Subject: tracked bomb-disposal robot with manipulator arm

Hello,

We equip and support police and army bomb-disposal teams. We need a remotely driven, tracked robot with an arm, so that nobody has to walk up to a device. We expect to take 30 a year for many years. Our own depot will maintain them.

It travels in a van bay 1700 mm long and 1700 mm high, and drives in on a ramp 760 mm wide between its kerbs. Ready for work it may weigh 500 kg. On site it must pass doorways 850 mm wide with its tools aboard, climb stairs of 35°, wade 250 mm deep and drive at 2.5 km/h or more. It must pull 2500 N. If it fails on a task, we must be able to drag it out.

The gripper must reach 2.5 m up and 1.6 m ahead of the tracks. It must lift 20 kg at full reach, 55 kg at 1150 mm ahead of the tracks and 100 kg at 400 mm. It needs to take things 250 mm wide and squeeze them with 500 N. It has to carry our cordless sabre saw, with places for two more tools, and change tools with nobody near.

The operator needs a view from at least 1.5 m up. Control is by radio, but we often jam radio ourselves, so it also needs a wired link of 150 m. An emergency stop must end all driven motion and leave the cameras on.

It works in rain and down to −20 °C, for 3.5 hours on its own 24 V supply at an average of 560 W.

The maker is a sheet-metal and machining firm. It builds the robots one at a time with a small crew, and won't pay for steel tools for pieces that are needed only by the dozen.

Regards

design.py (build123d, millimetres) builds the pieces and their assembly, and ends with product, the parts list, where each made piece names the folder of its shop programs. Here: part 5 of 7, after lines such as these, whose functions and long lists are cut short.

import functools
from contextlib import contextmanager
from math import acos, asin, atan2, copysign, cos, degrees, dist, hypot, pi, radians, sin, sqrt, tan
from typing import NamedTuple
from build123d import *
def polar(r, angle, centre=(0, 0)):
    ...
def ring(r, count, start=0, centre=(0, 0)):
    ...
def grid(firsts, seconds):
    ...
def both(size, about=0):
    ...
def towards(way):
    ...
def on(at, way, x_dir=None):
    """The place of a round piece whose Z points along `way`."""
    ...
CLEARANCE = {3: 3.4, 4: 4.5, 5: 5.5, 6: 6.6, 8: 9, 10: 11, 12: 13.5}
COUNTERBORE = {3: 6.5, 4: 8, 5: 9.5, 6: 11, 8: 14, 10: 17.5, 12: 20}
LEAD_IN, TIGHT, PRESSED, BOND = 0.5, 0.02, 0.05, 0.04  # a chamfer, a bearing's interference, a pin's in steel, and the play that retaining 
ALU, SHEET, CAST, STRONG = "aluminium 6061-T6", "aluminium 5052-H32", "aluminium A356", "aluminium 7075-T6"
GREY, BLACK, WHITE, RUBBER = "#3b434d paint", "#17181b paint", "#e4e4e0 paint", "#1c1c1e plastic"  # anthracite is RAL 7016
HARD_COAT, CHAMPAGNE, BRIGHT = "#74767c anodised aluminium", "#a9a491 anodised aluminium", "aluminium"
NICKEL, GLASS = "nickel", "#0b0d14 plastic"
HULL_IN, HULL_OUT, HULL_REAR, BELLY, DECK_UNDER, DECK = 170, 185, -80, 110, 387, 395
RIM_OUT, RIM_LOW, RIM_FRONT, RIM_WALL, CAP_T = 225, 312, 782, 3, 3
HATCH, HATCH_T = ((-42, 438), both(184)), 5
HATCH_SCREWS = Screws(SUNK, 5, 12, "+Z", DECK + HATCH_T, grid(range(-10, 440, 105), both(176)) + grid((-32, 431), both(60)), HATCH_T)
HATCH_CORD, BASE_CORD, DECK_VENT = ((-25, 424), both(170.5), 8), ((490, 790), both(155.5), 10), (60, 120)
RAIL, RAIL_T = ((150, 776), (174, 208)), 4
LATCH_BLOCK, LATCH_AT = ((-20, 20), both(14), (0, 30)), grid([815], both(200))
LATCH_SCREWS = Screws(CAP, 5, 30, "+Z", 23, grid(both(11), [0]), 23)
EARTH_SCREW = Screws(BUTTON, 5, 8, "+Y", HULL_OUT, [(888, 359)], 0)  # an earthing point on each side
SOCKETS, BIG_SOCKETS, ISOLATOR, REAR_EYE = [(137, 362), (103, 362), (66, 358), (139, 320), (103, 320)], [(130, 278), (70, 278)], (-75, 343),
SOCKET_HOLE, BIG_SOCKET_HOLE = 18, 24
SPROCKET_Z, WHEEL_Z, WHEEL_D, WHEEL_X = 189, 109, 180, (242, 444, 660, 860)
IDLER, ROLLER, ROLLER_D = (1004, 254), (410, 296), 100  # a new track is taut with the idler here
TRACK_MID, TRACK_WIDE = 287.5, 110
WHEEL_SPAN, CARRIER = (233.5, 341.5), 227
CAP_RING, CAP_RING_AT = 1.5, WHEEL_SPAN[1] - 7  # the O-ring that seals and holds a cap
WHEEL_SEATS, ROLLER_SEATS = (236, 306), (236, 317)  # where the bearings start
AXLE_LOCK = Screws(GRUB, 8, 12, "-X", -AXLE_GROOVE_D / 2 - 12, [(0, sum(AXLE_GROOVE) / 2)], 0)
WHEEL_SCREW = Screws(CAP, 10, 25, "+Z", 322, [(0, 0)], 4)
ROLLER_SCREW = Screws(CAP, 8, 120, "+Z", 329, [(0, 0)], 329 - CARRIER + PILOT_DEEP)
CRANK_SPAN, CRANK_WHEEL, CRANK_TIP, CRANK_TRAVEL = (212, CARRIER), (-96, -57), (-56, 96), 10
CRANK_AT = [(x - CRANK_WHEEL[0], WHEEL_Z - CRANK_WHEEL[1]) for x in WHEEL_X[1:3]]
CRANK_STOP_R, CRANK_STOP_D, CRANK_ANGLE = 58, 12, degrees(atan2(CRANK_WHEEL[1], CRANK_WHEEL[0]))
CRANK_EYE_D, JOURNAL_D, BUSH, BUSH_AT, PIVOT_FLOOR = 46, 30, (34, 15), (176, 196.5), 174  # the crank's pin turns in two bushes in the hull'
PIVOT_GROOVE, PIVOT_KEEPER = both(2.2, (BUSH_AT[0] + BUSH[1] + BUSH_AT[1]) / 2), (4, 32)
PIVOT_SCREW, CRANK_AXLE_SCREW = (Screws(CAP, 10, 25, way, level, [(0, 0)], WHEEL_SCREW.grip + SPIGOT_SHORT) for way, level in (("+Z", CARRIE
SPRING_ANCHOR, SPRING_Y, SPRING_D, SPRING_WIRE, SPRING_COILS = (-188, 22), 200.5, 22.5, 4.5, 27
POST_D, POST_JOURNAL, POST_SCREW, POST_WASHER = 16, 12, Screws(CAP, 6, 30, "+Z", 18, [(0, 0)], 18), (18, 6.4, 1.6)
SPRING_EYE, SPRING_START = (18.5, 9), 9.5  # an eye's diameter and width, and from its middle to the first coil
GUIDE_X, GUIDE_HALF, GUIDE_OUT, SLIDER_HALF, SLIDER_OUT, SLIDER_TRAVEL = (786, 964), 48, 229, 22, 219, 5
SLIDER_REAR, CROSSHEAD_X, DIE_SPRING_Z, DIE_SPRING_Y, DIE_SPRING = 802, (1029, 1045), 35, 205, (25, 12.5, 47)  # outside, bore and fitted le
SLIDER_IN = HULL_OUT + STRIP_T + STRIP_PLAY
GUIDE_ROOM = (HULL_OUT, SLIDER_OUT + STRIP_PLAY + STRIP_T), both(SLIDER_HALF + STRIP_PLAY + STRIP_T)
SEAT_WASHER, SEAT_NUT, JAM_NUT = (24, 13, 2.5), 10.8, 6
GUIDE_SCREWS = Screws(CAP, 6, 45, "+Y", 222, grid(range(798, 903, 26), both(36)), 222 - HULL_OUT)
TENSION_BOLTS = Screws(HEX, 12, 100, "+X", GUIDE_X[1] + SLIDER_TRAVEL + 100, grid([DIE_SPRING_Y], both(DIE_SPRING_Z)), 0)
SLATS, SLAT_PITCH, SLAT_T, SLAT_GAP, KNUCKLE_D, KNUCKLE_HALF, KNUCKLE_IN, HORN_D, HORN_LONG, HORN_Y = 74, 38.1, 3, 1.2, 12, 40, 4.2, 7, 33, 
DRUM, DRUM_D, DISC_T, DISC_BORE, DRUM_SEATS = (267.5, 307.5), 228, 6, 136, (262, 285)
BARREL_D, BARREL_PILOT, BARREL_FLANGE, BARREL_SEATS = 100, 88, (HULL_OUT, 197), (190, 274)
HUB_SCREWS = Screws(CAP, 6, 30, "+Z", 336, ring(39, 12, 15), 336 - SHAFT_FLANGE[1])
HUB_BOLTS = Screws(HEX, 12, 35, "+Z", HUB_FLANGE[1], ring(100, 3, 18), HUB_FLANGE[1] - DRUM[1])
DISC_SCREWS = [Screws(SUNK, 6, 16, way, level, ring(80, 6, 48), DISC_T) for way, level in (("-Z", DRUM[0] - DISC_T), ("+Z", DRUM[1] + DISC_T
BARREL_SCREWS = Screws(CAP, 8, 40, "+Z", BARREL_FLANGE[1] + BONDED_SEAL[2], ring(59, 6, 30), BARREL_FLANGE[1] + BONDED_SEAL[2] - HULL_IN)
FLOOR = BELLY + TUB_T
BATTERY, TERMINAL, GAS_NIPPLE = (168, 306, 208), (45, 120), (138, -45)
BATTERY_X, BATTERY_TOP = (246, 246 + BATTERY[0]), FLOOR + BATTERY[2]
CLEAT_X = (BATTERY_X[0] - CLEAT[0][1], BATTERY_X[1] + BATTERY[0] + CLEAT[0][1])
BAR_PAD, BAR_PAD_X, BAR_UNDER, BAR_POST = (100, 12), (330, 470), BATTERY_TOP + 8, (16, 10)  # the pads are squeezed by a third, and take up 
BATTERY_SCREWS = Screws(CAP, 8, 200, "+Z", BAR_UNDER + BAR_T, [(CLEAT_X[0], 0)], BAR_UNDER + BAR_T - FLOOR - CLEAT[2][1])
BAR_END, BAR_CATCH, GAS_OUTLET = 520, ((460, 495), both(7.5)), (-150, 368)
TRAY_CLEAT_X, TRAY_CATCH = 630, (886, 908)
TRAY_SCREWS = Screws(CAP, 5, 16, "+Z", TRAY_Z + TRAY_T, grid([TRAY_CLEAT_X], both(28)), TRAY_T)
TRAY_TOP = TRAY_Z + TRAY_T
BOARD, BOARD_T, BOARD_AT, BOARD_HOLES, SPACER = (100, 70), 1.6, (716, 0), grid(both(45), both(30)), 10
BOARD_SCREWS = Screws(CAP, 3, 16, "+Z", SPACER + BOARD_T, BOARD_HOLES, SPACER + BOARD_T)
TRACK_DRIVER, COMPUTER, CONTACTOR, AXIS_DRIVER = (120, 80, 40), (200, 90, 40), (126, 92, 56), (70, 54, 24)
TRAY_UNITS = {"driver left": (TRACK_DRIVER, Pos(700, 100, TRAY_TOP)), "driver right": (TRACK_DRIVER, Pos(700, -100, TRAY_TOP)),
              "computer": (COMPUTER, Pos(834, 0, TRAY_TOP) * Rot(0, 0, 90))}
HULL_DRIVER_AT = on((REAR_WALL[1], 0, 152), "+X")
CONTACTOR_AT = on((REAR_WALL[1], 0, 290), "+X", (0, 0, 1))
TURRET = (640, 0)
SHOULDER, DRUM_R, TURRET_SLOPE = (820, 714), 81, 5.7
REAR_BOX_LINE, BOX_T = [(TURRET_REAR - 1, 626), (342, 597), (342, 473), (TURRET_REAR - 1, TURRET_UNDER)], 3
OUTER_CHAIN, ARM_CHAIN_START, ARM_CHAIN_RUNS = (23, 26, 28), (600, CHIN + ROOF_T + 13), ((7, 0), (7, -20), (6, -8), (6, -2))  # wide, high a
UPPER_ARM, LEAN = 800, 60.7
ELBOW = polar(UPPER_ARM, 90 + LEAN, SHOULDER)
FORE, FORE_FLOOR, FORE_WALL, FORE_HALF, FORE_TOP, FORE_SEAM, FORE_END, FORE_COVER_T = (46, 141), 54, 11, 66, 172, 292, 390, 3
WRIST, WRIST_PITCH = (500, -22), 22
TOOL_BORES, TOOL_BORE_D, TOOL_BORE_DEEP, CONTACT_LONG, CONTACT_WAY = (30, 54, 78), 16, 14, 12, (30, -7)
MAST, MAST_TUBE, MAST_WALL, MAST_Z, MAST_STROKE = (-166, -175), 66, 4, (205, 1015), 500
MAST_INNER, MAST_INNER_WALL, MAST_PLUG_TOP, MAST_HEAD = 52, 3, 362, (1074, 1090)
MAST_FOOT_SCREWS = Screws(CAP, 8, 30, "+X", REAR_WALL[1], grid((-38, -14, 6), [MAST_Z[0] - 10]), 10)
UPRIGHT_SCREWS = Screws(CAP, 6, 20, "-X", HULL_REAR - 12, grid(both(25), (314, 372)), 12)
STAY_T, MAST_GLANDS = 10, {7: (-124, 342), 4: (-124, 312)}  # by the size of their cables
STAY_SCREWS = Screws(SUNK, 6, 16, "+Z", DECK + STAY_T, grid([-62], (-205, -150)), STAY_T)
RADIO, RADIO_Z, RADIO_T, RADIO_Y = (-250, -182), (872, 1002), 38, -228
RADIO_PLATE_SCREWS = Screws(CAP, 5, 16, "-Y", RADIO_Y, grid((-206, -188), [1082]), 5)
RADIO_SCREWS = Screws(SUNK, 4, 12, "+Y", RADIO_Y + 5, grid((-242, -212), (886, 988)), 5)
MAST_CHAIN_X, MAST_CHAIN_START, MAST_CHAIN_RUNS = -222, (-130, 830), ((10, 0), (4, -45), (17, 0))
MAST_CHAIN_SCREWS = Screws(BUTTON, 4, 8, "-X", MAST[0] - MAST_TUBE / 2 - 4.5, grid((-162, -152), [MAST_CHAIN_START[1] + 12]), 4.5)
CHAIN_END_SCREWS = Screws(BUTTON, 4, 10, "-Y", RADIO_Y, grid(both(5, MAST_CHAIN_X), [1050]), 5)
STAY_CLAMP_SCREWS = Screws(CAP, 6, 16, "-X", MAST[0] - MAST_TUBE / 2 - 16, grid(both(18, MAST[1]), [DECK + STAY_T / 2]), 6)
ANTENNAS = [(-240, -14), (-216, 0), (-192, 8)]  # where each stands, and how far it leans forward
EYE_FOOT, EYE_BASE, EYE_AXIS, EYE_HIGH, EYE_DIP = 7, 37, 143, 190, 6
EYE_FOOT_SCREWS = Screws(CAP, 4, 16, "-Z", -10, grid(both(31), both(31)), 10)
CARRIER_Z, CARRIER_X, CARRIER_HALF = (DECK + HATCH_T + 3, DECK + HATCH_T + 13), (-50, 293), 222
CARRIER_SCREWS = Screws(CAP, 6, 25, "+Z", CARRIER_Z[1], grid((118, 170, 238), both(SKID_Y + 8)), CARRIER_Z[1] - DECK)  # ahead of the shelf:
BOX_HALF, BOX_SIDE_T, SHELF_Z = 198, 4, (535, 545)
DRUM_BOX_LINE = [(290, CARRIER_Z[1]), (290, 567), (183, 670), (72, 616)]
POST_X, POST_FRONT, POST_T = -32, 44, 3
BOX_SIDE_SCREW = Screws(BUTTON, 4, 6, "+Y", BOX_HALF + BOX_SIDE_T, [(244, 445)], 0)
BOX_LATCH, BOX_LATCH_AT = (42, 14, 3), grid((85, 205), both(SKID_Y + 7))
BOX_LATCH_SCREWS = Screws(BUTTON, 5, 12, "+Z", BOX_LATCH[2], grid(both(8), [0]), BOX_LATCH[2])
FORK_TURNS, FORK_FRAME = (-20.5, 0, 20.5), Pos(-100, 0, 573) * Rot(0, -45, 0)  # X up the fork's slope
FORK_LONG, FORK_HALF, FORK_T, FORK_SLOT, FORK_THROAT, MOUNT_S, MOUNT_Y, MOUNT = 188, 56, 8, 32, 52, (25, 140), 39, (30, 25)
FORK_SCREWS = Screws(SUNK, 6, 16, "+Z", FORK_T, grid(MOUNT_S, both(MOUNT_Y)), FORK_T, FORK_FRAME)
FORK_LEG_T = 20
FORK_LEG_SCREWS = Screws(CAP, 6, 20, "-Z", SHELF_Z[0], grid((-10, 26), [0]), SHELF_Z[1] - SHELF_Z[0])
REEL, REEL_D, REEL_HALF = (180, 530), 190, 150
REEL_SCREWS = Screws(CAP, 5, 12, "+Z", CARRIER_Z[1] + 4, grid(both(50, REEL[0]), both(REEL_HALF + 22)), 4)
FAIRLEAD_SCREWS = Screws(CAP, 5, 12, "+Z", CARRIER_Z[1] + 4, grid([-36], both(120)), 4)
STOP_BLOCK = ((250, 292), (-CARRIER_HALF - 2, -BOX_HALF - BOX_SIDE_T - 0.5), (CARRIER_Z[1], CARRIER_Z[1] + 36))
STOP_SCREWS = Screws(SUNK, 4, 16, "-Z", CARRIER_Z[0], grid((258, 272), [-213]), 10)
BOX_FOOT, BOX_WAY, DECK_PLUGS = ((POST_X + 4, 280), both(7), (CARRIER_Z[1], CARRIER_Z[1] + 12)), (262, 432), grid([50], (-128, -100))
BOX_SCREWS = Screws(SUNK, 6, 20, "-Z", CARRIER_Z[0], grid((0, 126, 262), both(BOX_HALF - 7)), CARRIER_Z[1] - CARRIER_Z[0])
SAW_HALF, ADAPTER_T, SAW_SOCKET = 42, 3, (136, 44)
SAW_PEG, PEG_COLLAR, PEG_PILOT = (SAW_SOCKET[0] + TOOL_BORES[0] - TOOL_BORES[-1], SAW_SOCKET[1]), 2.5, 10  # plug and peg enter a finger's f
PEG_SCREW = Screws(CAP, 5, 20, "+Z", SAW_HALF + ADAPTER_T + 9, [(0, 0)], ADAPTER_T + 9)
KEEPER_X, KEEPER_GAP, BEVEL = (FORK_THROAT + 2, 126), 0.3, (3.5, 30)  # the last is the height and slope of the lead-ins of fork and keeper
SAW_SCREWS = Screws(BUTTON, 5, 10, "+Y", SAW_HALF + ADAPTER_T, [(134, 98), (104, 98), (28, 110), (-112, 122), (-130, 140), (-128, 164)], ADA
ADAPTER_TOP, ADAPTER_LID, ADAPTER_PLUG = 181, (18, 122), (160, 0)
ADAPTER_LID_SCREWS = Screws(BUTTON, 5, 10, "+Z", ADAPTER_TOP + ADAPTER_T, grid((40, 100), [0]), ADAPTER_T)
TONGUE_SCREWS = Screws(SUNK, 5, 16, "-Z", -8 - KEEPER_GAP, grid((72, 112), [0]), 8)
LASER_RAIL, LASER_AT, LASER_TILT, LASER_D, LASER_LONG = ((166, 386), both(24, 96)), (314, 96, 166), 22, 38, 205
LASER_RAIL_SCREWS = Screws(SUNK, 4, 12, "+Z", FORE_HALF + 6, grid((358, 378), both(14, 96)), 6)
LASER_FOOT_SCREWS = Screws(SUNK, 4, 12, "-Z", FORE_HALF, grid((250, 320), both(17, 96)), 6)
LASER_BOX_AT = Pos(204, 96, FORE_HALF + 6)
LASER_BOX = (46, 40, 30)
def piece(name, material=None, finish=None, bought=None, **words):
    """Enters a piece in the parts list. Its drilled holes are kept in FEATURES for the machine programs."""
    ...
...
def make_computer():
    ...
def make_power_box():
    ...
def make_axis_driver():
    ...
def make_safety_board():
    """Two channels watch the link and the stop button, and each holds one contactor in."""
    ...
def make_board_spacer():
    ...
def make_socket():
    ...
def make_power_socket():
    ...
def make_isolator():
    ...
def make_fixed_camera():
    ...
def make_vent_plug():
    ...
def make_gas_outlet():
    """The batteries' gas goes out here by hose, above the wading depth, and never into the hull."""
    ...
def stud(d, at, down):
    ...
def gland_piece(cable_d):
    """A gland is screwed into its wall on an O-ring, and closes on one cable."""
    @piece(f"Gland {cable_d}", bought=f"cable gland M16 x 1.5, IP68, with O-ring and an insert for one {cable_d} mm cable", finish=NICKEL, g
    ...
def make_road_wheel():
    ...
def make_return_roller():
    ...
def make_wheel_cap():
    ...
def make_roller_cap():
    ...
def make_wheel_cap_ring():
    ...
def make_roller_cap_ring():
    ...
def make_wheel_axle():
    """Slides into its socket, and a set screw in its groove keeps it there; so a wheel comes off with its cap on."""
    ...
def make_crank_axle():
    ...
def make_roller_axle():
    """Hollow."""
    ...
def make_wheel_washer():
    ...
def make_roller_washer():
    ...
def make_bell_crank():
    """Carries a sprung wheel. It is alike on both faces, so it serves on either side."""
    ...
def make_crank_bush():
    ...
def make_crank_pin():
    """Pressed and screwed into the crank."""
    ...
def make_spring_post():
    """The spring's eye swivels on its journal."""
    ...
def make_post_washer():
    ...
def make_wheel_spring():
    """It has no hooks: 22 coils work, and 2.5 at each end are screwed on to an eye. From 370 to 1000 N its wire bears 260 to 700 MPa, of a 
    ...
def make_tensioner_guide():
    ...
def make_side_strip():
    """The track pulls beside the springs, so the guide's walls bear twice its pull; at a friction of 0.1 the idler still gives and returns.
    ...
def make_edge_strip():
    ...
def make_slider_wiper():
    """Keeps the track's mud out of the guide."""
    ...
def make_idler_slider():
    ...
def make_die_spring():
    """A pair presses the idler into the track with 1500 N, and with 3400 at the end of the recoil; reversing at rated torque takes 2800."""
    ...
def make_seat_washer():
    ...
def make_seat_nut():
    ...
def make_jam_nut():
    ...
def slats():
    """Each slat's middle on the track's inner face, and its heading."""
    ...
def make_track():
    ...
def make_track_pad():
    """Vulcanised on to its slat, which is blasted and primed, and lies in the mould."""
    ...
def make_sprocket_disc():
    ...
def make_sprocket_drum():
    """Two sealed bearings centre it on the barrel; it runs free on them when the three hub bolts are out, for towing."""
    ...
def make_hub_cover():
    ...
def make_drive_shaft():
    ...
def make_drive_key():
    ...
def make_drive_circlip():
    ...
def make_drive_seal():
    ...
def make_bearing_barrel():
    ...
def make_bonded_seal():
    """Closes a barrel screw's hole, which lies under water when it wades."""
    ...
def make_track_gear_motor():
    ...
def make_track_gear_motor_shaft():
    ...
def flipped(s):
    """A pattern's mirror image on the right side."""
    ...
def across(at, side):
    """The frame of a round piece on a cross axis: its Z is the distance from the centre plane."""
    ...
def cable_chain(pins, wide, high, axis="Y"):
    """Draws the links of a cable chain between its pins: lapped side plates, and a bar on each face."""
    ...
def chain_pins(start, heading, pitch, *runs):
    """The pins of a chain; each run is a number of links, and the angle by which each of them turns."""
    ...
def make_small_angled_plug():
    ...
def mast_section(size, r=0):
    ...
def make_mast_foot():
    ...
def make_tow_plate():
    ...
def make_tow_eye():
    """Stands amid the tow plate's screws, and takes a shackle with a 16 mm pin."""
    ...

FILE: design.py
@piece("Mast stay", SHEET, BLACK)
def make_mast_stay():
    with BuildPart() as part:
        pad("Z", (DECK, DECK + STAY_T), rect((-209, -52), both(43, MAST[1]), 5) - mast_section(MAST_TUBE + 0.4, 5))
        clear(STAY_SCREWS)
        tap(STAY_CLAMP_SCREWS, 10)
    return part.part


MAST_CABLE_CHAIN = "cable chain 16 x 22 inside, bend radius 38, 31 links of 28, with end brackets"


def mast_chain_pins():
    return chain_pins(MAST_CHAIN_START, -90, OUTER_CHAIN[2], *MAST_CHAIN_RUNS)


@piece("Mast chain", bought=MAST_CABLE_CHAIN, finish=RUBBER, grams=150)
def make_mast_chain():
    """The hanging run and the bend."""
    (wide, high, _), (y, z), face = OUTER_CHAIN, MAST_CHAIN_START, MAST[0] - MAST_TUBE / 2 - MAST_CHAIN_X
    with BuildPart() as part:
        cable_chain(mast_chain_pins()[:-MAST_CHAIN_RUNS[-1][0]], wide, high, "X")
        pad("X", (face - MAST_CHAIN_SCREWS.grip, face), rect((y - 38, y + 8), (z - 4, z + 22), 2))
        pad("X", (wide / 2 - 1, face), rect(both(8, y), (z - 4, z + 8)))
        clear(MAST_CHAIN_SCREWS._replace(frame=Pos(-MAST_CHAIN_X, 0, 0)))
    return part.part


@piece("Mast chain end", bought=MAST_CABLE_CHAIN, finish=RUBBER, grams=170)
def make_mast_chain_end():
    """The run that rises with the mast."""
    (wide, high, _), (y, z) = OUTER_CHAIN, mast_chain_pins()[-1]
    with BuildPart() as part:
        cable_chain(mast_chain_pins()[-MAST_CHAIN_RUNS[-1][0]:], wide, high, "X")
        pad("X", both(wide / 2 - 0.5), rect((RADIO_Y + 5, y - high / 2 + 3), (z - 6, z + 32)))
        tap(CHAIN_END_SCREWS._replace(frame=Pos(-MAST_CHAIN_X, 0, 0)))
    return part.part


@piece("Radio plate", SHEET, BLACK)
def make_radio_plate():
    with BuildPart() as part:
        pad("Y", (RADIO_Y, RADIO_Y + 5), outline((RADIO[0], RADIO_Z[0], 3), (RADIO[1], RADIO_Z[0], 3), (RADIO[1], MAST_HEAD[1], 2), (-215, MAST_HEAD[1], 2), (-215, 1062, 3), (-236, 1062, 3), (-236, RADIO_Z[1], 3), (RADIO[0], RADIO_Z[1], 3)))
        clear(RADIO_PLATE_SCREWS)
        clear(CHAIN_END_SCREWS)
        clear(RADIO_SCREWS)
    return part.part


@piece("Radio", bought="mesh radio 12 V 25 W, three antenna ports, on its supply adapter", finish="#202126 paint", grams=1400)
def make_radio():
    (back, front), (low, high), face = RADIO, RADIO_Z, RADIO_Y - RADIO_T
    corners = grid((back + 8, front - 8), (low + 15, high - 35))
    with BuildPart() as part:
        pad("Y", (RADIO_Y, face + 6), rect(RADIO, RADIO_Z, 4))
        pad("Y", (face + 6, face), rect(RADIO, (high - 24, high), 4), *(rect(both(1.8, back + 6 + 7 * k), (low + 12, high - 28)) for k in range(9)))
        pocket("Y", (face + 6, face), *(disc(11, at) for at in corners))
        heads("-Y", face + 6, corners, 7)
        pad("Y", (RADIO_Y - 1, face - 6), rect((back - 30, front - 3), (low - 31, low), 2))
        tube(16, 0, (low - 65, low - 31), 1, centre=(back + 25, RADIO_Y - 22))
        tube(11, 0, (low, low + 22), 1, centre=(back - 20, RADIO_Y - 22))
        for x, lean in ANTENNAS:
            pad("Z", (-14, 0), disc(13), frame=antenna_place(x, lean))
        for x, lean in ANTENNAS:
            thread("+Z", 0, [(0, 0)], 6, 9, frame=antenna_place(x, lean))
        tap(RADIO_SCREWS)
    return part.part


def antenna_place(x, lean):
    return Pos(x, RADIO_Y - 30, RADIO_Z[1]) * Rot(0, lean, 0) * Pos(0, 0, 8)


@piece("Antenna", bought="rod antenna with gooseneck, 150 long", finish=RUBBER, grams=45, threads=stud(6, (0, 0, 0), 7))
def make_antenna():
    with BuildPart() as part:
        ribs = [corner for z in range(26, 50, 4) for corner in ((9, z), (11, z + 1), (11, z + 3))]
        spin((0, -7), (6, -7, LEAD_IN), (6, 0), (11, 0), (11, 6), (13, 6), (13, 24), *ribs, (9, 50), (13, 52), (13, 88), (14, 88), (14, 148, 1.5), (0, 148))
    return part.part


ZOOM_CAMERA = "pan-tilt servo head 24 V 20 W with zoom camera, 1920 x 1080, 30x, and LED ring, motors and camera fed apart"


@piece("Zoom camera base", bought=ZOOM_CAMERA, finish=WHITE, grams=350)
def make_zoom_camera_base():
    with BuildPart() as part:
        pad("Z", (0, EYE_FOOT), rect((-48, 52), both(36), 3))
        pad("Z", (EYE_FOOT, EYE_BASE), rect(both(44), both(24), 5), rect(both(24), both(35), 5))
        tube(30.1, 0, (EYE_BASE - 16, EYE_BASE), mode=Mode.SUBTRACT)
        tap(EYE_FOOT_SCREWS, EYE_FOOT)
    return part.part


@piece("Zoom camera yoke", bought=ZOOM_CAMERA, finish=WHITE, grams=600)
def make_zoom_camera_yoke():
    foot = EYE_BASE + 2
    with BuildPart() as part:
        pad("Y", (-70, -34), rect(both(33), (foot, EYE_AXIS + 24), 12))
        fillet(part.faces().sort_by(Axis.Y)[0].edges(), 7)
        pocket("Y", (-58, -57.2), rect(both(40), (foot - 5, EYE_HIGH)) - rect(both(32.4), (foot + 0.6, EYE_AXIS + 23.4), 11.4))  # the cover's seam
        cover = [*grid(both(30), (85, 137)), *grid(both(19), [foot + 3.5]), (0, EYE_AXIS + 21)]
        pocket("Y", (-70, -62), *(disc(5, at) for at in cover))
        heads("-Y", -62, cover, 4)
        heads("+X", 33, grid((-48, -41), [foot + 36]), 4)
        pad("Z", (foot, foot + 32), outline((-33 + 6, -40), (33 - 6, -40), (33 - 6, 27, 27), (-33 + 6, 27, 27)))
        tube(30, 0, (EYE_BASE - 16, foot))
        tube(30.1, 0, (-50, -34), axis="Y", centre=(0, EYE_AXIS), mode=Mode.SUBTRACT)
    return part.part


@piece("Zoom camera head", bought=ZOOM_CAMERA, finish=WHITE, grams=750)
def make_zoom_camera_head():
    """About its tilt axis."""
    with BuildPart() as part:
        pad("X", (-54, 46), rect((-33, 47), both(39), 12))
        pad("X", (-62, -54), rect((-24, 38), both(30), 10))
        pad("Y", (-18, 32), disc(2 * (EYE_HIGH - EYE_AXIS)))
        tube(30, 0, (-50, -33), axis="Y")
        spin((0, 46), (76, 46), (76, 57, 3), (48, 57), (48, 50), (0, 50), axis="X", centre=(7, 0))
        pocket("X", (56, 57), *(disc(6, at) for at in ring(29.5, 12, 15, (7, 0))))
        heads("+X", 46, ring(44, 4, 45, (7, 0)), 6)
        for x in (-46, 36):  # the seams of its end caps
            pocket("X", both(0.4, x), rect((-34, 48), both(40), 12) - rect((-32.4, 46.4), both(38.4), 11.4))
    return part.part


@piece("Zoom camera lens", bought=ZOOM_CAMERA, finish=GLASS, grams=40)
def make_zoom_camera_lens():
    with BuildPart() as part:
        spin((0, 50), (48, 50), (48, 56), (42, 56), (36, 52), (0, 54), axis="X", centre=(7, 0))
    return part.part


# ======== Drum box and magazine ========
@piece("Carrier plate", SHEET, BLACK)
def make_carrier_plate():
    with BuildPart() as part:
        pad("Z", CARRIER_Z, rect(CARRIER_X, both(CARRIER_HALF), 4) - [rect((10, 110), both(150), 12), rect((140, 262), both(130), 12)])
        clear(CARRIER_SCREWS, depth=CARRIER_Z[1] - CARRIER_Z[0])
        clear(STOP_SCREWS)
        clear(BOX_SCREWS)
        for screws in (REEL_SCREWS, FAIRLEAD_SCREWS, *(BOX_LATCH_SCREWS._replace(frame=Pos(*at, CARRIER_Z[1])) for at in BOX_LATCH_AT)):
            tap(screws, CARRIER_Z[1] - CARRIER_Z[0])
    return part.part


@piece("Carrier skid", ALU, BLACK)
def make_carrier_skid():
    """Lifts the carrier over the hatch."""
    with BuildPart() as part:
        pad("Z", (DECK, CARRIER_Z[0]), rect((-40, 290), both(9)))
        clear(CARRIER_SCREWS._replace(spots=[(x, 0) for x, y in CARRIER_SCREWS.spots if y > 0]), skip=CARRIER_Z[1] - CARRIER_Z[0])
    return part.part


@piece("Drum box side", SHEET, BLACK)
def make_drum_box_side():
    start, *ridge, end = DRUM_BOX_LINE
    with BuildPart() as part:
        pad("Y", (0, BOX_SIDE_T), outline(start, *((*p, 2 * BOX_T + 1) for p in ridge), end, (end[0], SHELF_Z[0], 1), (POST_X, SHELF_Z[0]), (POST_X, start[1])) - disc(8, BOX_WAY))
        tap(BOX_SIDE_SCREW._replace(level=BOX_SIDE_T), BOX_SIDE_T)
    return part.part


@piece("Shelf post", SHEET, BLACK)
def make_shelf_post():
    """Stiffens the box's side under the tool shelf."""
    with BuildPart() as part:
        pad("Y", (0, POST_T), rect((POST_X, POST_FRONT), (CARRIER_Z[1], SHELF_Z[0])))
    return part.part


@piece("Box latch", bought="flat slide latch 42 x 14, stainless", finish="stainless steel", grams=20)
def make_box_latch():
    long, wide, thick = BOX_LATCH
    with BuildPart() as part:
        pad("Z", (0, thick), rect(both(long / 2), both(wide / 2), 3))
        pad("Z", (thick, thick + 6), rect((long / 2 - 5, long / 2 - 2), both(wide / 2 - 2), 1))
        clear(BOX_LATCH_SCREWS)
    return part.part


@piece("Drum box foot", ALU, BLACK)
def make_drum_box_foot():
    with BuildPart() as part:
        pad("Z", BOX_FOOT[2], rect(*BOX_FOOT[:2]))
        tap(BOX_SCREWS._replace(spots=[(x, 0) for x, y in BOX_SCREWS.spots if y > 0]), BOX_FOOT[2][1] - BOX_FOOT[2][0])
    return part.part


@piece("Drum box hood", SHEET, BLACK)
def make_drum_box_hood():
    with BuildPart() as part:
        pad("Y", both(BOX_HALF), bent(DRUM_BOX_LINE, BOX_T, BOX_T + 1))
    return part.part


def fork_place(turn):
    return Pos(*TURRET) * Rot(0, 0, turn) * Pos(-TURRET[0], 0)


def lead_in(edge, top, way):
    """Bevels the top edge of a plate that ends at x = `edge` and looks along `way`."""
    high, slope = BEVEL
    pocket("Y", both(FORK_HALF), outline((edge, top), (edge - way * high / tan(radians(slope)), top), (edge, top - high)))


def leg_places():
    return [fork_place(turn) * Pos(0, y, 0) for turn in FORK_TURNS for y in both(MOUNT_Y)]


@piece("Tool shelf", SHEET, BLACK)
def make_tool_shelf():
    at = lambda turn, x, y: (*tuple((fork_place(turn) * Pos(x, y, 0)).position)[:2], 6)
    turn, front = FORK_TURNS[0], DRUM_BOX_LINE[-1][0] - 2
    half = [(-70, 70, 6), at(turn, -70, -FORK_HALF), at(turn, -70, FORK_HALF), at(turn, 40, FORK_HALF), (front + 16, BOX_HALF + 22, 6), (front, BOX_HALF + 22, 3)]
    with BuildPart() as part:
        pad("Z", SHELF_Z, outline(*half, *((x, -y, r) for x, y, r in half[::-1])))
        for place in leg_places():
            clear(FORK_LEG_SCREWS._replace(frame=place))
    return part.part


@piece("Fork leg", SHEET, "#2a2d36 paint")
def make_fork_leg():
    face = lambda s: tuple((FORK_FRAME * Pos(s, 0, -MOUNT[1])).position)[::2]
    (low, high), (low_end, high_start), base = (face(MOUNT_S[0] - 14), face(MOUNT_S[1] + 14)), (face(MOUNT_S[0] + 14), face(MOUNT_S[1] - 14)), SHELF_Z[1]
    with BuildPart() as part:
        pad("Y", both(FORK_LEG_T / 2), outline(low, (low[0] + low[1] - base, base), (40, base, 4), (40, high[1] + high[0] - 40), high, high_start,
                                               (18, high_start[1] + high_start[0] - 18, 4.5), (18, base + 22, 6.5), (low_end[0] + low_end[1] - base - 22, base + 22, 4.5), low_end))
        tap(FORK_LEG_SCREWS)
        thread("+Z", -MOUNT[1], grid(MOUNT_S, [0]), 6, 11.5, frame=FORK_FRAME)
    return part.part


@piece("Rubber mount", bought="rubber mount 30 x 25, M6 stud and M6 socket", finish=RUBBER, grams=35, threads=stud(6, (0, 0, 0), 10))
def make_rubber_mount():
    with BuildPart() as part:
        spin((0, -10), (6, -10, LEAD_IN), (6, 0), (MOUNT[0] - 2, 0), (MOUNT[0], 3), (MOUNT[0], MOUNT[1], 1), (0, MOUNT[1]))
        thread("+Z", MOUNT[1], [(0, 0)], 6, 10, True)
    return part.part


@piece("Tool fork", SHEET, "#8a8983 paint")
def make_tool_fork():
    half = [(0, FORK_HALF, 3), (FORK_LONG, FORK_HALF, 3), (FORK_LONG, FORK_SLOT / 2 + 5, 2), (FORK_LONG - 16, FORK_SLOT / 2), (FORK_THROAT, FORK_SLOT / 2, 4)]
    with BuildPart() as part:
        pad("Z", (0, FORK_T), outline(*half, *((x, -y, *r) for x, y, *r in half[::-1])))
        lead_in(FORK_LONG, FORK_T, 1)
        clear(FORK_SCREWS._replace(frame=Location()))
    return part.part


@piece("Fibre reel", bought="self-winding reel 24 V 40 W with 200 m of optical fibre, motor and fibre converter fed apart", finish="#3a3d42 plastic", grams=6500)
def make_fibre_reel():
    x, z = REEL
    with BuildPart() as part:
        spin((0, -REEL_HALF), (REEL_D, -REEL_HALF), (REEL_D, 6 - REEL_HALF), (REEL_D - 36, 6 - REEL_HALF), (REEL_D - 36, REEL_HALF - 6), (REEL_D, REEL_HALF - 6), (REEL_D, REEL_HALF), (0, REEL_HALF), axis="Y", centre=REEL)
        for side in (1, -1):
            pad("Y", (side * REEL_HALF, side * (REEL_HALF + 12)), outline((x - 60, CARRIER_Z[1]), (x + 60, CARRIER_Z[1]), (x + 24, z + 24, 20), (x - 24, z + 24, 20)))
            pad("Z", (CARRIER_Z[1], REEL_SCREWS.level), rect(both(60, x), (side * REEL_HALF, side * (REEL_HALF + 30))))
        clear(REEL_SCREWS)
    return part.part


@piece("Fairlead", bought="level-wind guide with fibre outlet", finish=RUBBER, grams=800)
def make_fairlead():
    base = CARRIER_Z[1]
    with BuildPart() as part:
        pad("Z", (base, base + 4), rect((-48, -24), both(130), 2))
        for y in both(104):
            pad("Y", both(4, y), rect((-48, -24), (base + 4, base + 86), 3))
        for z in (44, 72):
            tube(14, 0, both(104), axis="Y", centre=(-36, base + z))
        pad("Y", both(20), rect((-66, -26), (base + 32, base + 82), 3), rect((-80, -66), (base + 30, base + 98), 2))
        spin((8, -118), (28, -118, 2), (28, -80), (8, -80), axis="X", centre=(0, base + 62))
        clear(FAIRLEAD_SCREWS)
    return part.part


@piece("Stop button", bought="emergency stop button, two break contacts 24 V 2 A, in a sealed block", finish="#2a2d36 paint", grams=110)
def make_stop_button():
    (back, front), sides, (low, high) = STOP_BLOCK
    with BuildPart() as part:
        pad("X", (back, front), rect(sides, (low, high), 2))
        spin((0, front), (20, front), (20, front + 22), (36, front + 28), (36, front + 33), (24, front + 33), (24, front + 31), (28, front + 31), (28, front + 29), (0, front + 29), axis="X", centre=(sum(sides) / 2 - 2, low + 20))
        tap(STOP_SCREWS)
    return part.part


@piece("Stop button face", bought="emergency stop button, two break contacts 24 V 2 A, in a sealed block", finish="#c8261e plastic", grams=4)
def make_stop_button_face():
    (_, front), sides, (low, _) = STOP_BLOCK
    with BuildPart() as part:
        spin((0, front + 29), (28, front + 29), (28, front + 31), (24, front + 31), (24, front + 33), (22, front + 36), (0, front + 37), axis="X", centre=(sum(sides) / 2 - 2, low + 20))
    return part.part


# ======== Accessories ========
ADAPTER_OUTLINE = [(25, FORK_T + 6), (167, FORK_T + 6), (ADAPTER_LID[1], ADAPTER_TOP), (ADAPTER_LID[0], ADAPTER_TOP), (20, 124, 4), (-100, 142, 6), (-112, 216, 3), (-142, 216, 3), (-150, 108, 5), (22, 92, 4)]


@piece("Adapter side", SHEET, BLACK)
def make_adapter_side():
    with BuildPart() as part:
        pad("Y", (SAW_HALF, SAW_HALF + ADAPTER_T), outline(*ADAPTER_OUTLINE))
        drill("+Y", SAW_HALF + ADAPTER_T, [SAW_SOCKET], SOCKET_HOLE, ADAPTER_T, ream=True)
        drill("+Y", SAW_HALF + ADAPTER_T, [SAW_PEG], PEG_PILOT, ADAPTER_T, ream=True)
        clear(SAW_SCREWS)
    return part.part


def tool_nose(bore):
    """The part of a plug or peg that stands out of the adapter: a collar for the finger's face, and a tapered nose for its bore."""
    d, face = TOOL_BORE_D - 0.2, PEG_COLLAR
    return (24, 0), (24, face), (d, face), (d, face + TOOL_BORE_DEEP - 6), (d - 4, face + TOOL_BORE_DEEP - 1), (bore, face + TOOL_BORE_DEEP - 1)


@piece("Tool plug", bought="sealed contact plug, tapered nose 15.8, six spring pins, square flange", finish=NICKEL, grams=40)
def make_tool_plug():
    with BuildPart() as part:
        spin((0, -16), (SOCKET_HOLE, -16, LEAD_IN), (SOCKET_HOLE, 0), *tool_nose(0))
        pad("Z", (0, PEG_COLLAR), rect(both(13), both(13), 3))
        pad("Z", (0, PEG_COLLAR + TOOL_BORE_DEEP + 0.3), *(disc(1.6, at) for at in ring(3.5, 6)))  # the pins are drawn as far out as they spring
    return part.part


@piece("Tool peg", "stainless steel 303", "stainless steel")
def make_tool_peg():
    """With the plug, it keys the tool to the finger."""
    seat, bore, wide = PEG_SCREW.grip - ADAPTER_T, CLEARANCE[PEG_SCREW.d], COUNTERBORE[PEG_SCREW.d]
    with BuildPart() as part:
        spin((bore, 0.2 - ADAPTER_T), (PEG_PILOT - BOND, 0.2 - ADAPTER_T, LEAD_IN), (PEG_PILOT - BOND, 0), *tool_nose(wide), (wide, seat), (bore, seat))
    return part.part


@piece("Adapter tie", ALU, BRIGHT)
def make_adapter_tie():
    """Takes the fingers' squeeze between the adapter's sides."""
    with BuildPart() as part:
        tube(18, 0, both(SAW_HALF), LEAD_IN)
        tap(PEG_SCREW)
        tap(PEG_SCREW._replace(way="-Z", level=-PEG_SCREW.level))
    return part.part


@piece("Adapter base", ALU, BLACK)
def make_adapter_base():
    """Its tongue slides down the fork's slot, and the gripper takes it from there."""
    with BuildPart() as part:
        pad("Z", (FORK_T, FORK_T + 6), rect((22, 170), both(SAW_HALF + ADAPTER_T + 6), 3))
        pad("Z", (-KEEPER_GAP, FORK_T), rect((FORK_THROAT, 132), both(FORK_SLOT / 2 - 0.3), 5))
        tap(TONGUE_SCREWS, FORK_T + 6 + KEEPER_GAP)
        drill("+Z", FORK_T + 6, [ADAPTER_PLUG], 8, 6)
    return part.part


@piece("Adapter keeper", SHEET, BLACK)
def make_adapter_keeper():
    with BuildPart() as part:
        pad("Z", (TONGUE_SCREWS.level, -KEEPER_GAP), rect(KEEPER_X, both(FORK_SLOT / 2 + 6), 5))
        lead_in(KEEPER_X[0], -KEEPER_GAP, -1)
        clear(TONGUE_SCREWS)
    return part.part


@piece("Adapter lid", SHEET, BLACK)
def make_adapter_lid():
    with BuildPart() as part:
        pad("Z", (ADAPTER_TOP, ADAPTER_TOP + ADAPTER_T), rect(ADAPTER_LID, both(SAW_HALF + ADAPTER_T), 2))
        clear(ADAPTER_LID_SCREWS)
    return part.part


SABRE_SAW = "cordless sabre saw 18 V with remote trigger, blade and battery"
BLADE_SHANK = rect((-141, -118), (142, 156)) + rect((-118, -110), (138, 160))
SAW_BATTERY_FOOT = rect((122, 150), (120, 140)) + rect((114, 122), (114, 146))
SAW_CAMERA_FOOT = rect((-141, -130), (124, 128)) + rect((-130, -122), (120, 132))


@piece("Sabre saw", bought=SABRE_SAW, finish="#1f4b5e plastic", grams=1900)
def make_sabre_saw():
    with BuildPart() as part:
        pad("Y", both(SAW_HALF), outline((-140, 116, 8), (-56, 92, 20), (-44, 26, 10), (10, 18, 10), (26, 74, 8), (150, 76, 10), (137.4, ADAPTER_TOP, 12), (0, ADAPTER_TOP, 30), (-30, 192, 30), (-100, 190, 20), (-140, 176, 8)))
        chamfer([e for f in part.faces().filter_by(Plane.XZ) for e in f.edges()], 5)
        for screws in (SAW_SCREWS, flipped(SAW_SCREWS), ADAPTER_LID_SCREWS):
            tap(screws)
        pocket("Y", both(8), BLADE_SHANK, SAW_BATTERY_FOOT, SAW_CAMERA_FOOT)
        pocket("Y", (-SAW_HALF, 2 - SAW_HALF), *(slot((-34 + 11 * k, 36), (-38 + 11 * k, 70), 5) for k in range(4)))
        for side in (1, -1):
            pocket("Y", (side * SAW_HALF, side * (SAW_HALF - 1.5)), slot((-92, 168), (-22, 166), 8))
    return part.part


@piece("Saw battery", bought=SABRE_SAW, finish="#202125 plastic", grams=620)
def make_saw_battery():
    with BuildPart() as part:
        pad("Y", both(37), outline((148.8, 86), (196, 92, 12), (184, 204, 16), (136, 200, 6), (139.5, 163.5)))
        pad("Y", both(20), outline((142, 199), (168, 201), (166, 208, 3), (143, 206, 3)))  # its latch
        for side in (1, -1):
            pocket("Y", (side * 37, side * 36), outline((154, 104, 2), (172, 108, 2), (165, 184, 2), (146, 176, 2)), slot((185, 116), (178, 184), 8))
        pad("Y", both(8), SAW_BATTERY_FOOT)
    return part.part


@piece("Saw blade", bought=SABRE_SAW, finish="stainless steel", grams=180)
def make_saw_blade():
    with BuildPart() as part:
        pad("Y", both(14), outline((-140, 130), (-140, 168), (-196, 172, 4), (-200, 140, 4)))
        pad("Y", both(22), outline((-195.5, 126, 3), (-190, 200, 3), (-198, 202, 3), (-205, 125, 3)))
        pad("Y", both(8), BLADE_SHANK)
        pad("Y", both(0.8), outline((-198, 150), (-196, 172), (-300, 192), (-322, 184)))
    return part.part


@piece("Saw camera", bought=SABRE_SAW, finish=RUBBER, grams=260)
def make_saw_camera():
    frame = Pos(-140, 0, 121) * Rot(0, -83, 0)
    with BuildPart() as part:
        pad("Y", both(8), outline((-140, 124), (-140, 128), (-146, 112), (-244, 128), (-246, 116), (-170, 102), (-168, 70), (-152, 68), (-148, 100)))
        pad("Y", both(8), SAW_CAMERA_FOOT)
        tube(30, 0, (104, 128), 4, frame=frame * Pos(-12, 0, 0))
        pad("Y", both(25), outline((-266, 112, 12), (-260, 162, 12), (-318, 170, 14), (-324, 118, 14)))
        tube(28, 0, (-30, 44), 3, frame=Pos(-164, 0, 72) * Rot(0, 135, 0))
    return part.part


@piece("Laser rail", SHEET, BLACK)
def make_laser_rail():
    with BuildPart() as part:
        pad("Z", (FORE_HALF, FORE_HALF + 6), rect(*LASER_RAIL, 3))
        clear(LASER_RAIL_SCREWS)
        clear(LASER_FOOT_SCREWS)
        tap(feet(LASER_BOX, LASER_BOX_AT), 6)
    return part.part


LASER_FRAME = Pos(*LASER_AT) * Rot(0, LASER_TILT, 0)


@piece("Laser clamp", bought="swivel clamp for a 38 mm tube", finish=RUBBER, grams=330)
def make_laser_clamp():
    base, y = FORE_HALF + 6, LASER_AT[1]
    with BuildPart() as part:
        pad("Z", (base, base + 6), rect((243, 327), both(23, y), 3))
        pad("Y", both(10, y), outline((244, base + 6), (326, base + 6), (306, base + 52, 10), (264, base + 56, 10)))
        pad("Y", both(24), outline((-26, -72, 14), (22, -72, 14), (20, -34), (11, -12, 9), (11, 14, 9), (24, 32, 2), (-24, 32, 2), (-15, 14, 9), (-15, -12, 9), (-24, -34)), frame=LASER_FRAME)
        tube(20, 0, both(30), 2, axis="Y", centre=(-2, -52), frame=LASER_FRAME)
        heads("+Z", base + 6, grid((258, 312), both(17, y)), 7)
        heads("-Y", -30, [(-2, -52)], 10, LASER_FRAME)
        tube(LASER_D, 0, both(40), axis="X", frame=LASER_FRAME, mode=Mode.SUBTRACT)
        tap(LASER_FOOT_SCREWS, 6)
    return part.part

@piece("Laser", bought="aiming laser 12 V 1 W, 38 x 205", finish=BRIGHT, grams=300)
def make_laser():
    back, front = both(LASER_LONG / 2)
    with BuildPart() as part:
        spin((0, back - 22), (10, back - 22), (16, back - 8), (16, back), (LASER_D, back, 1), (LASER_D, front, 1), (24, front), (24, front - 4), (0, front - 4), axis="X")
        for x in (back + 6, front - 9):  # the seams of its end caps
            tube(LASER_D + 1, LASER_D - 1.2, both(0.5, x), axis="X", mode=Mode.SUBTRACT)
        tube(6, 0, (back - 5, back + 1), 1, axis="X", centre=(0, 13))  # its switch
    return part.part


@piece("Laser supply", bought="laser supply and switch 24 V 2 W", finish="#3a3f47 paint", grams=90)
def make_laser_supply():
    face = -LASER_BOX[1] / 2
    with BuildPart() as part:
        add(boxed_unit(LASER_BOX))
        pad("Y", (face, face - 3), rect(both(7), (6, 19), 1))
        heads("-Y", face, grid(both(16), [9]), 5)
    return part.part


# ======== Places, bodies and order of assembly ========
PLACES, BODIES, JOINS, ORDER = {}, {"hull": []}, [], []
BENCH = {"steps": ORDER, "frame": Location(), "body": "hull"}
ARM = Pos(SHOULDER[0], 0, SHOULDER[1]) * Rot(0, -90 - LEAN, 0)
FOREARM = Pos(ELBOW[0], 0, ELBOW[1])
HAND = FOREARM * Pos(WRIST[0], 0, WRIST[1]) * Rot(0, WRIST_PITCH, 0)
SIDES = {"right": -1, "left": 1}
UNFOLDED = {"shoulder": 70, "elbow": -70}  # clear of the mast and of the arm's own links
JOINTS, COUPLES, LOOPS, STOPS, SPRINGS, DRIVES, CABLES, MARKS = [], [], [], [], [], [], [], {}


def spot(*at):
    return [round(v, 3) for v in (BENCH["frame"] * Pos(*at)).position]


def heading(way):
    way = towards(way) if isinstance(way, str) else Vector(way).normalized()
    return [round(v, 6) for v in (BENCH["frame"] * Pos(way)).position - BENCH["frame"].position]


@contextmanager
def at_bench(**now):
    """Sets the frame and the body of what follows."""
    before = dict(BENCH)
    BENCH.update(now)
    yield
    BENCH.update(before)


@contextmanager
def built_aside(name, way, travel, **now):
    steps, move = [], {"from": heading(way), "travel": travel}
    with at_bench(steps=steps, **now):
        yield
    BENCH["steps"] += [{"group": name, "steps": steps}, {"put": ["@" + name], **move}]


def new(make, place=Location(), body=None):
    places = PLACES.setdefault(make.piece, [])
    places.append(BENCH["frame"] * place)
    BODIES.setdefault(body or BENCH["body"], []).append(name := f"{make.piece}-{len(places)}")
    return name


def step(names, way=None, travel=60, path=None, **words):
    if path:
        words["path"] = [[c * Vector(move).length for c in heading(move)] for move in path]
    elif way:
        words.update({"from": heading(way), "travel": travel})
    BENCH["steps"].append({"put": list(names), **words})
    return names


def put(make, way=None, travel=60, place=Location(), body=None, join=None, **words):
    name, = step([new(make, place, body)], way, travel, **words)
    if join:
        JOINS.extend([name, other, join[0]] for other in join[1:])
    return name


def put_unit(way, travel, *parts, **words):
    return step([new(*part) for part in parts], way, travel, **words)


def screw(*patterns, frame=Location(), body=None, path=None):
    for s in patterns:
        with at_bench(frame=BENCH["frame"] * frame * s.frame):
            names = step([new(screw_piece(s.kind, s.d, s.length), on(point(s.way[-1], s.level, at), s.way), body) for at in s.spots], s.way, s.length + 3, path)
    return names


def dowel(pins, facing, *hosts, body=None):
    """Presses a pattern's pins into the face that looks toward `facing`; each has its host, or all have the same."""
    with at_bench(frame=BENCH["frame"] * pins.frame):
        places = [on(point(pins.axis, pins.level, at), facing + pins.axis) * Pos(0, 0, -pins.length / 2) for at in pins.spots]
        names = step([new(dowel_piece(pins.d, pins.length), place, body) for place in places], facing + pins.axis, pins.length / 2 + 3)
    JOINS.extend([name, hosts[k % len(hosts)], "press"] for k, name in enumerate(names))


def fit_pulley(make, washer, draw_screw, frame, start, body, shaft):
    with at_bench(frame=BENCH["frame"] * frame, body=body):
        name = put(make, "+Z", 40, Pos(0, 0, start))
        put(washer, "+Z", 10)
        JOINS.append([*screw(draw_screw), shaft, "glue"])  # thread-locking compound
    return name


def bearing(number, place, way, inner, outer, seat, fit="press"):
    names = put_unit(way, 40, (bearing_piece(number, "inner"), place, inner), (bearing_piece(number, "outer"), place, outer))
    JOINS.append([names[1], seat, fit])
    return names[0]


def joint(name, on_body, at, way, span=None, kind="hinge", moves=None, **words):
    JOINTS.append({"name": name, "type": kind, "on": on_body, "moves": moves or name, "at": spot(*at), "axis": heading(way), **({"range": list(span)} if span else {}), **words})


def couple(follows, drive, between, **words):
    COUPLES.append({"follows": follows, "drive": drive, "between": list(between), **words})


def drive(name, by, rated, peak, speed, brake=True, **words):
    DRIVES.append({"joint": name, "by": list(by), "rated": rated, "peak": peak, "speed": speed, "brake": brake, **words})


def fit_hull():
    sides = [put(make_right_hull_side)]
    tub = put(make_hull_tub, "+Y", join=("weld", *sides))
    for x in (*CLEAT_X, TRAY_CLEAT_X):
        put(make_floor_cleat, "+Z", place=Pos(x, 0, FLOOR), join=("weld", tub))
    put(make_tray_catch, "+Z", join=("weld", tub))
    wall = put(make_rear_wall, "-X", join=("weld", tub, *sides))
    sides.append(put(make_left_hull_side, "+Y", join=("weld", tub, wall)))
    with built_aside("deck", "+Z", 60):
        deck = put(make_deck, join=("weld", tub, wall, *sides))
        put(make_bar_catch, "-Z", join=("weld", deck))
    put(make_bumper, "+X", join=("weld", tub))
    for plate, side in zip(sides, SIDES.values()):
        out, middle = (0, side, 0), Pos(0, side * (HULL_OUT + RIM_OUT) / 2, (RIM_LOW + DECK_UNDER) / 2)
        for make, places in zip((make_wheel_boss, make_roller_boss, make_pivot_boss, make_stop_boss), boss_places().values()):
            for at in places:
                MARKS[at, side] = put(make, out, place=across(at, side), join=("weld", plate))
        rim = put(make_hull_rim, out, place=middle * Rot(0 if side > 0 else 180, 0, 0), join=("weld", plate, deck))
        for x in (HULL_REAR, RIM_FRONT):
            put(make_rim_cap, out, place=middle * Pos(x, 0, 0), join=("weld", rim))
        put(make_side_rail, out, place=Pos(0, HULL_OUT if side > 0 else -HULL_OUT - RAIL_T, 0), join=("weld", plate))
    for plate, side in zip(sides, SIDES.values()):
        put(make_battery_pad, place=Pos(0, 0 if side > 0 else -HULL_IN - BATTERY[1] / 2, 0), path=[(0, -20 * side, 0), (-180, 0, 0), (0, 0, 220)], join=("glue", plate))
    for make, places in ((make_socket, SOCKETS), (make_power_socket, BIG_SOCKETS), (make_isolator, [ISOLATOR]), (make_fixed_camera, [REAR_EYE]), (make_gas_outlet, [GAS_OUTLET])):
        for at in places:
            put(make, "-X", place=on((HULL_REAR, *at), "-X"), join=("glue", wall))
    for d, at in MAST_GLANDS.items():
        put(gland_piece(d), "-X", 20, on((HULL_REAR, *at), "-X"))
    put(make_axis_driver, place=HULL_DRIVER_AT, path=[(70, 0, 0), (0, 0, 300)])
    screw(feet(AXIS_DRIVER, HULL_DRIVER_AT), path=[(0, 0, 80), (0, 300, 0)])
    put(make_power_box, place=CONTACTOR_AT, path=[(70, 0, 0), (0, 0, 200)])
    screw(feet(CONTACTOR, CONTACTOR_AT), path=[(0, 0, 80), (200, 0, 0)])
    put(make_mast_foot, "-X", join=("glue", wall))  # bedded in sealant, since its screws pass the wall under water
    screw(MAST_FOOT_SCREWS, path=[(90, 0, 0), (0, 0, 240)])
    with built_aside("tow plate", "-X", 60):
        put(make_tow_eye, "-X", join=("weld", put(make_tow_plate)))
    screw(UPRIGHT_SCREWS, EARTH_SCREW, flipped(EARTH_SCREW))
    for at in LATCH_AT:
        put(make_latch_block, "+Z", place=Pos(*at, DECK))
        screw(LATCH_SCREWS, frame=Pos(*at, DECK))
    return sides


def build_wheel(name, carrier, at, side, axle):
    """A wheel with its bearings on its axle; the bench's frame is the wheel's."""
    roller = axle is make_roller_axle
    number, seats = ("6002", ROLLER_SEATS) if roller else ("6005", WHEEL_SEATS)
    with at_bench(frame=Location()):
        joint(name, carrier, (at[0], side * TRACK_MID, at[1]), "+Y")
    rim = put(make_return_roller if roller else make_road_wheel, body=name)
    rings = [bearing(number, Pos(0, 0, z), way, carrier, name, rim) for z, way in zip(seats, ("-Z", "+Z"))]
    return rim, put(axle, "-Z", 110, join=("press", *rings))


def fit_cap(name, rim, cap, seal):
    with built_aside(f"{name} cap", "+Z", 20, body=name):
        put(cap, join=("press", rim))
        put(seal, "-Z", 10, Pos(0, 0, CAP_RING_AT))


def end_screw(s):
    put(make_wheel_washer, s.way, 20, on((0, 0, s.level), s.way))
    screw(s)


def fit_wheel(name, carrier, at, side, axle=make_wheel_axle):
    with at_bench(frame=across(at, side), body=carrier), built_aside(name, "+Z", 130):
        rim, stub = build_wheel(name, carrier, at, side, axle)
        end_screw(WHEEL_SCREW)
        fit_cap(name, rim, make_wheel_cap, make_wheel_cap_ring)
    return rim, stub


def fit_roller(name, side):
    with at_bench(frame=across(ROLLER, side)):
        with built_aside(name, "+Z", 130):
            rim, _ = build_wheel(name, "hull", ROLLER, side, make_roller_axle)
        put(make_roller_washer, "+Z", 30)
        screw(ROLLER_SCREW)
        fit_cap(name, rim, make_roller_cap, make_roller_cap_ring)
    return rim


def fit_crank(word, number, at, side):
    crank, out, stop = f"{word} crank {number}", (0, side, 0), polar(CRANK_STOP_R, CRANK_ANGLE, at)
    anchor, tip, wheel = (moved([at], by)[0] for by in (SPRING_ANCHOR, CRANK_TIP, CRANK_WHEEL))
    pin = put(dowel_piece(CRANK_STOP_D, 40), out, 60, across(stop, side) * Pos(0, 0, HULL_OUT), join=("press", MARKS[stop, side]))
    a, b = (Vector(p[0], side * SPRING_Y, p[1]) for p in (anchor, tip))
    way, posts = (b - a).normalized(), [across(anchor, side) * Pos(0, 0, HULL_OUT + RAIL_T), on((tip[0], side * CRANK_SPAN[0], tip[1]), (0, -side, 0))]
    put(make_spring_post, out, 30, posts[0])
    for y in BUSH_AT:
        put(make_crank_bush, out, 50, across(at, side) * Pos(0, 0, y), join=("press", MARKS[at, side]))
    with built_aside(crank, out, 130, body=crank):
        lever = put(make_bell_crank, place=Pos(at[0], side * sum(CRANK_SPAN) / 2, at[1]))
        with at_bench(frame=across(at, side)):
            put(make_crank_pin, "-Z", 30, join=("press", lever))
            end_screw(PIVOT_SCREW)
        put(make_spring_post, (0, -side, 0), 30, posts[1])
        spring = put(make_wheel_spring, (0, -side, 0), 30, on(a + way * SPRING_START, way), "hull")
        put(make_post_washer, (0, -side, 0), 10, posts[1])
        screw(POST_SCREW, frame=posts[1])
        rim, axle = fit_wheel(f"{word} wheel {number}", crank, wheel, side, make_crank_axle)
        JOINS.append([axle, lever, "press"])
        with at_bench(frame=across(wheel, side)):
            end_screw(CRANK_AXLE_SCREW)
    put(dowel_piece(*PIVOT_KEEPER), "-Z", 45, Pos(at[0] + JOURNAL_D / 2, side * sum(PIVOT_GROOVE) / 2, at[1] - PIVOT_KEEPER[1] / 2), join=("press", MARKS[at, side]))
    put(make_post_washer, out, 10, posts[0])
    screw(POST_SCREW, frame=posts[0])
    SPRINGS.append({"copy": spring, "from": ["hull", list(a)], "to": [crank, list(b)]})
    joint(crank, "hull", (at[0], side * CARRIER, at[1]), "+Y", (0, CRANK_TRAVEL))
    STOPS.extend({"joint": crank, "at": end, "between": [lever, pin]} for end in (0, CRANK_TRAVEL))
    return rim


def fit_tensioner(slider, side, plate):
    seat = GUIDE_X[1] + DIE_SPRING[2]
    with at_bench(frame=Pos(0, 0, IDLER[1]) * Rot(0 if side > 0 else 180, 0, 0)):
        put(make_side_strip, "+Y", 20, on((0, HULL_OUT, 0), "+Y"), join=("glue", plate))
        with built_aside(f"{slider} guide", "+Y", 60):
            guide = put(make_tensioner_guide)
            put(make_side_strip, "-Y", 50, on((0, GUIDE_ROOM[0][1], 0), "-Y"), join=("glue", guide))
            for z, inward in zip(GUIDE_ROOM[1], ("+Z", "-Z")):
                put(make_edge_strip, "-Y", 50, on((0, (SLIDER_IN + SLIDER_OUT) / 2, z), inward), join=("glue", guide))
        screw(GUIDE_SCREWS)
        put(make_slider_wiper, "+X", 10, join=("glue", guide))
        with built_aside(slider, "+X", 180, body=slider):
            bar = put(make_idler_slider)
            for y, z in TENSION_BOLTS.spots:
                with built_aside(f"{slider} bolt {z}", "+X", 85):
                    bolt = put(screw_piece(*TENSION_BOLTS[:3]), place=on((TENSION_BOLTS.level, y, z), "+X"))
                    put(make_jam_nut, "-X", 90, on((CROSSHEAD_X[1], y, z), "+X"))
                put(make_seat_nut, "-X", 60, on((seat + SEAT_WASHER[2], y, z), "+X"), join=("glue", bolt))  # thread-locking compound
                put(make_seat_washer, "-X", 60, on((seat, y, z), "+X"))
                SPRINGS.append({"copy": put(make_die_spring, "-X", 60, on((GUIDE_X[1], y, z), "+X")), "from": ["hull", spot(GUIDE_X[1], y, z)], "to": [slider, spot(seat, y, z)]})
        joint(slider, "hull", (IDLER[0], DIE_SPRING_Y, 0), "+X", (-SLIDER_TRAVEL, 0), "slide")
    STOPS.append({"joint": slider, "at": -SLIDER_TRAVEL, "between": [bolt, guide]})


def fit_running_gear(word, side, plate):
    track = f"{word} track"
    joint(track, "hull", (0, side * TRACK_MID, SPROCKET_Z), "+Y")
    hub = across((0, SPROCKET_Z), side)
    motor = put_unit(None, 0, (make_track_gear_motor, hub), (make_track_gear_motor_shaft, hub, track), path=[(0, -side, 0), (70, 0, 0), (0, -6 * side, 0), (0, 0, 290)])
    drive(track, motor, 250, 500, 310)
    with at_bench(frame=hub, body=track):
        with built_aside(f"{word} drive shaft", "+Z", 260):
            barrel = put(make_bearing_barrel, body="hull", join=("glue", plate))  # its flange is bedded in sealant, for wading
            rings = [bearing("6009", Pos(0, 0, z), way, track, "hull", barrel) for z, way in zip(BARREL_SEATS, ("-Z", "+Z"))]
            put(make_drive_seal, "+Z", 20, body="hull", join=("press", barrel))
            shaft = put(make_drive_shaft, "+Z", 240, join=("press", *rings))
            put(make_drive_circlip, "-Z", 130, join=("snap", shaft))
            put(make_drive_key, "+X", 20, join=("press", shaft))
        step([new(make_bonded_seal, Pos(*at), "hull") for at in BARREL_SCREWS.spots], "+Z", 110)
        screw(BARREL_SCREWS, body="hull")
        with built_aside(f"{word} sprocket", "+Z", 80):
            drum = put(make_sprocket_drum)
            JOINS.extend([bearing("61820", Pos(0, 0, z), way, "hull", track, drum), barrel, "press"] for z, way in zip(DRUM_SEATS, ("-Z", "+Z")))
            teeth = [put(make_sprocket_disc, "-Z", 20, Pos(0, 0, DRUM[0]) * Rot(0, 0, 36) * Rot(180, 0, 0)), put(make_sprocket_disc, "+Z", 20, Pos(0, 0, DRUM[1]))]
            screw(*DISC_SCREWS)
        put(make_hub_cover, "+Z", 30)
        screw(HUB_SCREWS, HUB_BOLTS)
    rims = {f"{word} wheel {number}": fit_crank(word, number, at, side) for number, at in enumerate(CRANK_AT, 2)}
    slider, idler = f"{word} tensioner", f"{word} idler"
    fit_tensioner(slider, side, plate)
    for name, carrier, at in ((f"{word} wheel 1", "hull", (WHEEL_X[0], WHEEL_Z)), (f"{word} wheel 4", "hull", (WHEEL_X[3], WHEEL_Z)), (idler, slider, IDLER)):
        rims[name], _ = fit_wheel(name, carrier, at, side)
        screw(AXLE_LOCK, frame=across(at, side) * Rot(0, 0, 180 * (at == IDLER)), body=carrier, path=[(-40, 0, 0)])
    rims[f"{word} roller"] = fit_roller(f"{word} roller", side)
    with at_bench(steps=(steps := [])):
        chain = put(make_track, place=Pos(0, side * TRACK_MID, 0))
        pads = [new(make_track_pad, on((x, side * TRACK_MID, z), (sin(radians(a)), 0, -cos(radians(a))), (cos(radians(a)), 0, sin(radians(a)))) * Pos(0, 0, SLAT_T)) for (x, z), a in slats()]
        JOINS.extend([name, chain, "overmould"] for name in step(pads, (0, side, 0), 120))
    ORDER.append({"group": track, "steps": steps})
    step(["@" + track], in_place="wound")
    STOPS.append({"joint": slider, "at": 0, "between": [rims[idler], chain]})
    for k, (name, rim) in enumerate(rims.items()):
        couple(name, track, (rim, teeth[k % 2]), belt=chain)


def fit_electrics():
    with at_bench(steps=(steps := [])):
        put(make_electronics_tray)
        for name, (size, frame) in TRAY_UNITS.items():
            put(make_computer if size == COMPUTER else make_track_driver, "+Z", place=frame)
            screw(feet(size, frame))
        with at_bench(frame=Pos(*BOARD_AT, TRAY_TOP)):
            step([new(make_board_spacer, Pos(*at)) for at in BOARD_HOLES], "+Z")
            put(make_safety_board, "+Z", place=Pos(0, 0, SPACER))
            screw(BOARD_SCREWS)
    ORDER.append({"group": "electronics", "steps": steps})
    step(["@electronics"], path=[(-385, 0, 0), (0, 0, 115), (-100, 0, 0), (0, 0, 200)])
    screw(TRAY_SCREWS)
    put(make_battery, place=Pos(BATTERY_X[1], 0, FLOOR), path=[(BATTERY_X[0] - BATTERY_X[1], 0, 0), (0, 0, 320)])
    put(make_battery, "+Z", 320, Pos(BATTERY_X[0] + BATTERY[0], 0, FLOOR) * Rot(0, 0, 180))  # turned round, so that its minus pole lies by the other's plus
    put(make_bar_post, "+Z", 260, Pos(CLEAT_X[0], 0, 0))
    with at_bench(steps=(steps := [])):
        bar = put(make_battery_bar)
        for x in BAR_PAD_X:
            put(make_bar_pad, "-Z", 20, Pos(x, 0, 0), join=("glue", bar))
    ORDER.append({"group": "battery bar", "steps": steps})
    step(["@battery bar"], path=[(-115, 0, 0), (0, 0, 90)])
    screw(BATTERY_SCREWS)
    with built_aside("hatch", "+Z", 60):
        hatch = put(make_hatch)
        put(make_hatch_cord, "-Z", 10)
        put(make_vent_plug, "+Z", 25, Pos(*DECK_VENT, DECK + HATCH_T), join=("glue", hatch))
        for at in DECK_PLUGS:  # the stop button and the reel are unplugged here
            put(make_small_angled_plug, "+Z", 25, Pos(*at, DECK + HATCH_T) * Rot(0, 0, 180), join=("glue", hatch))
    screw(HATCH_SCREWS)
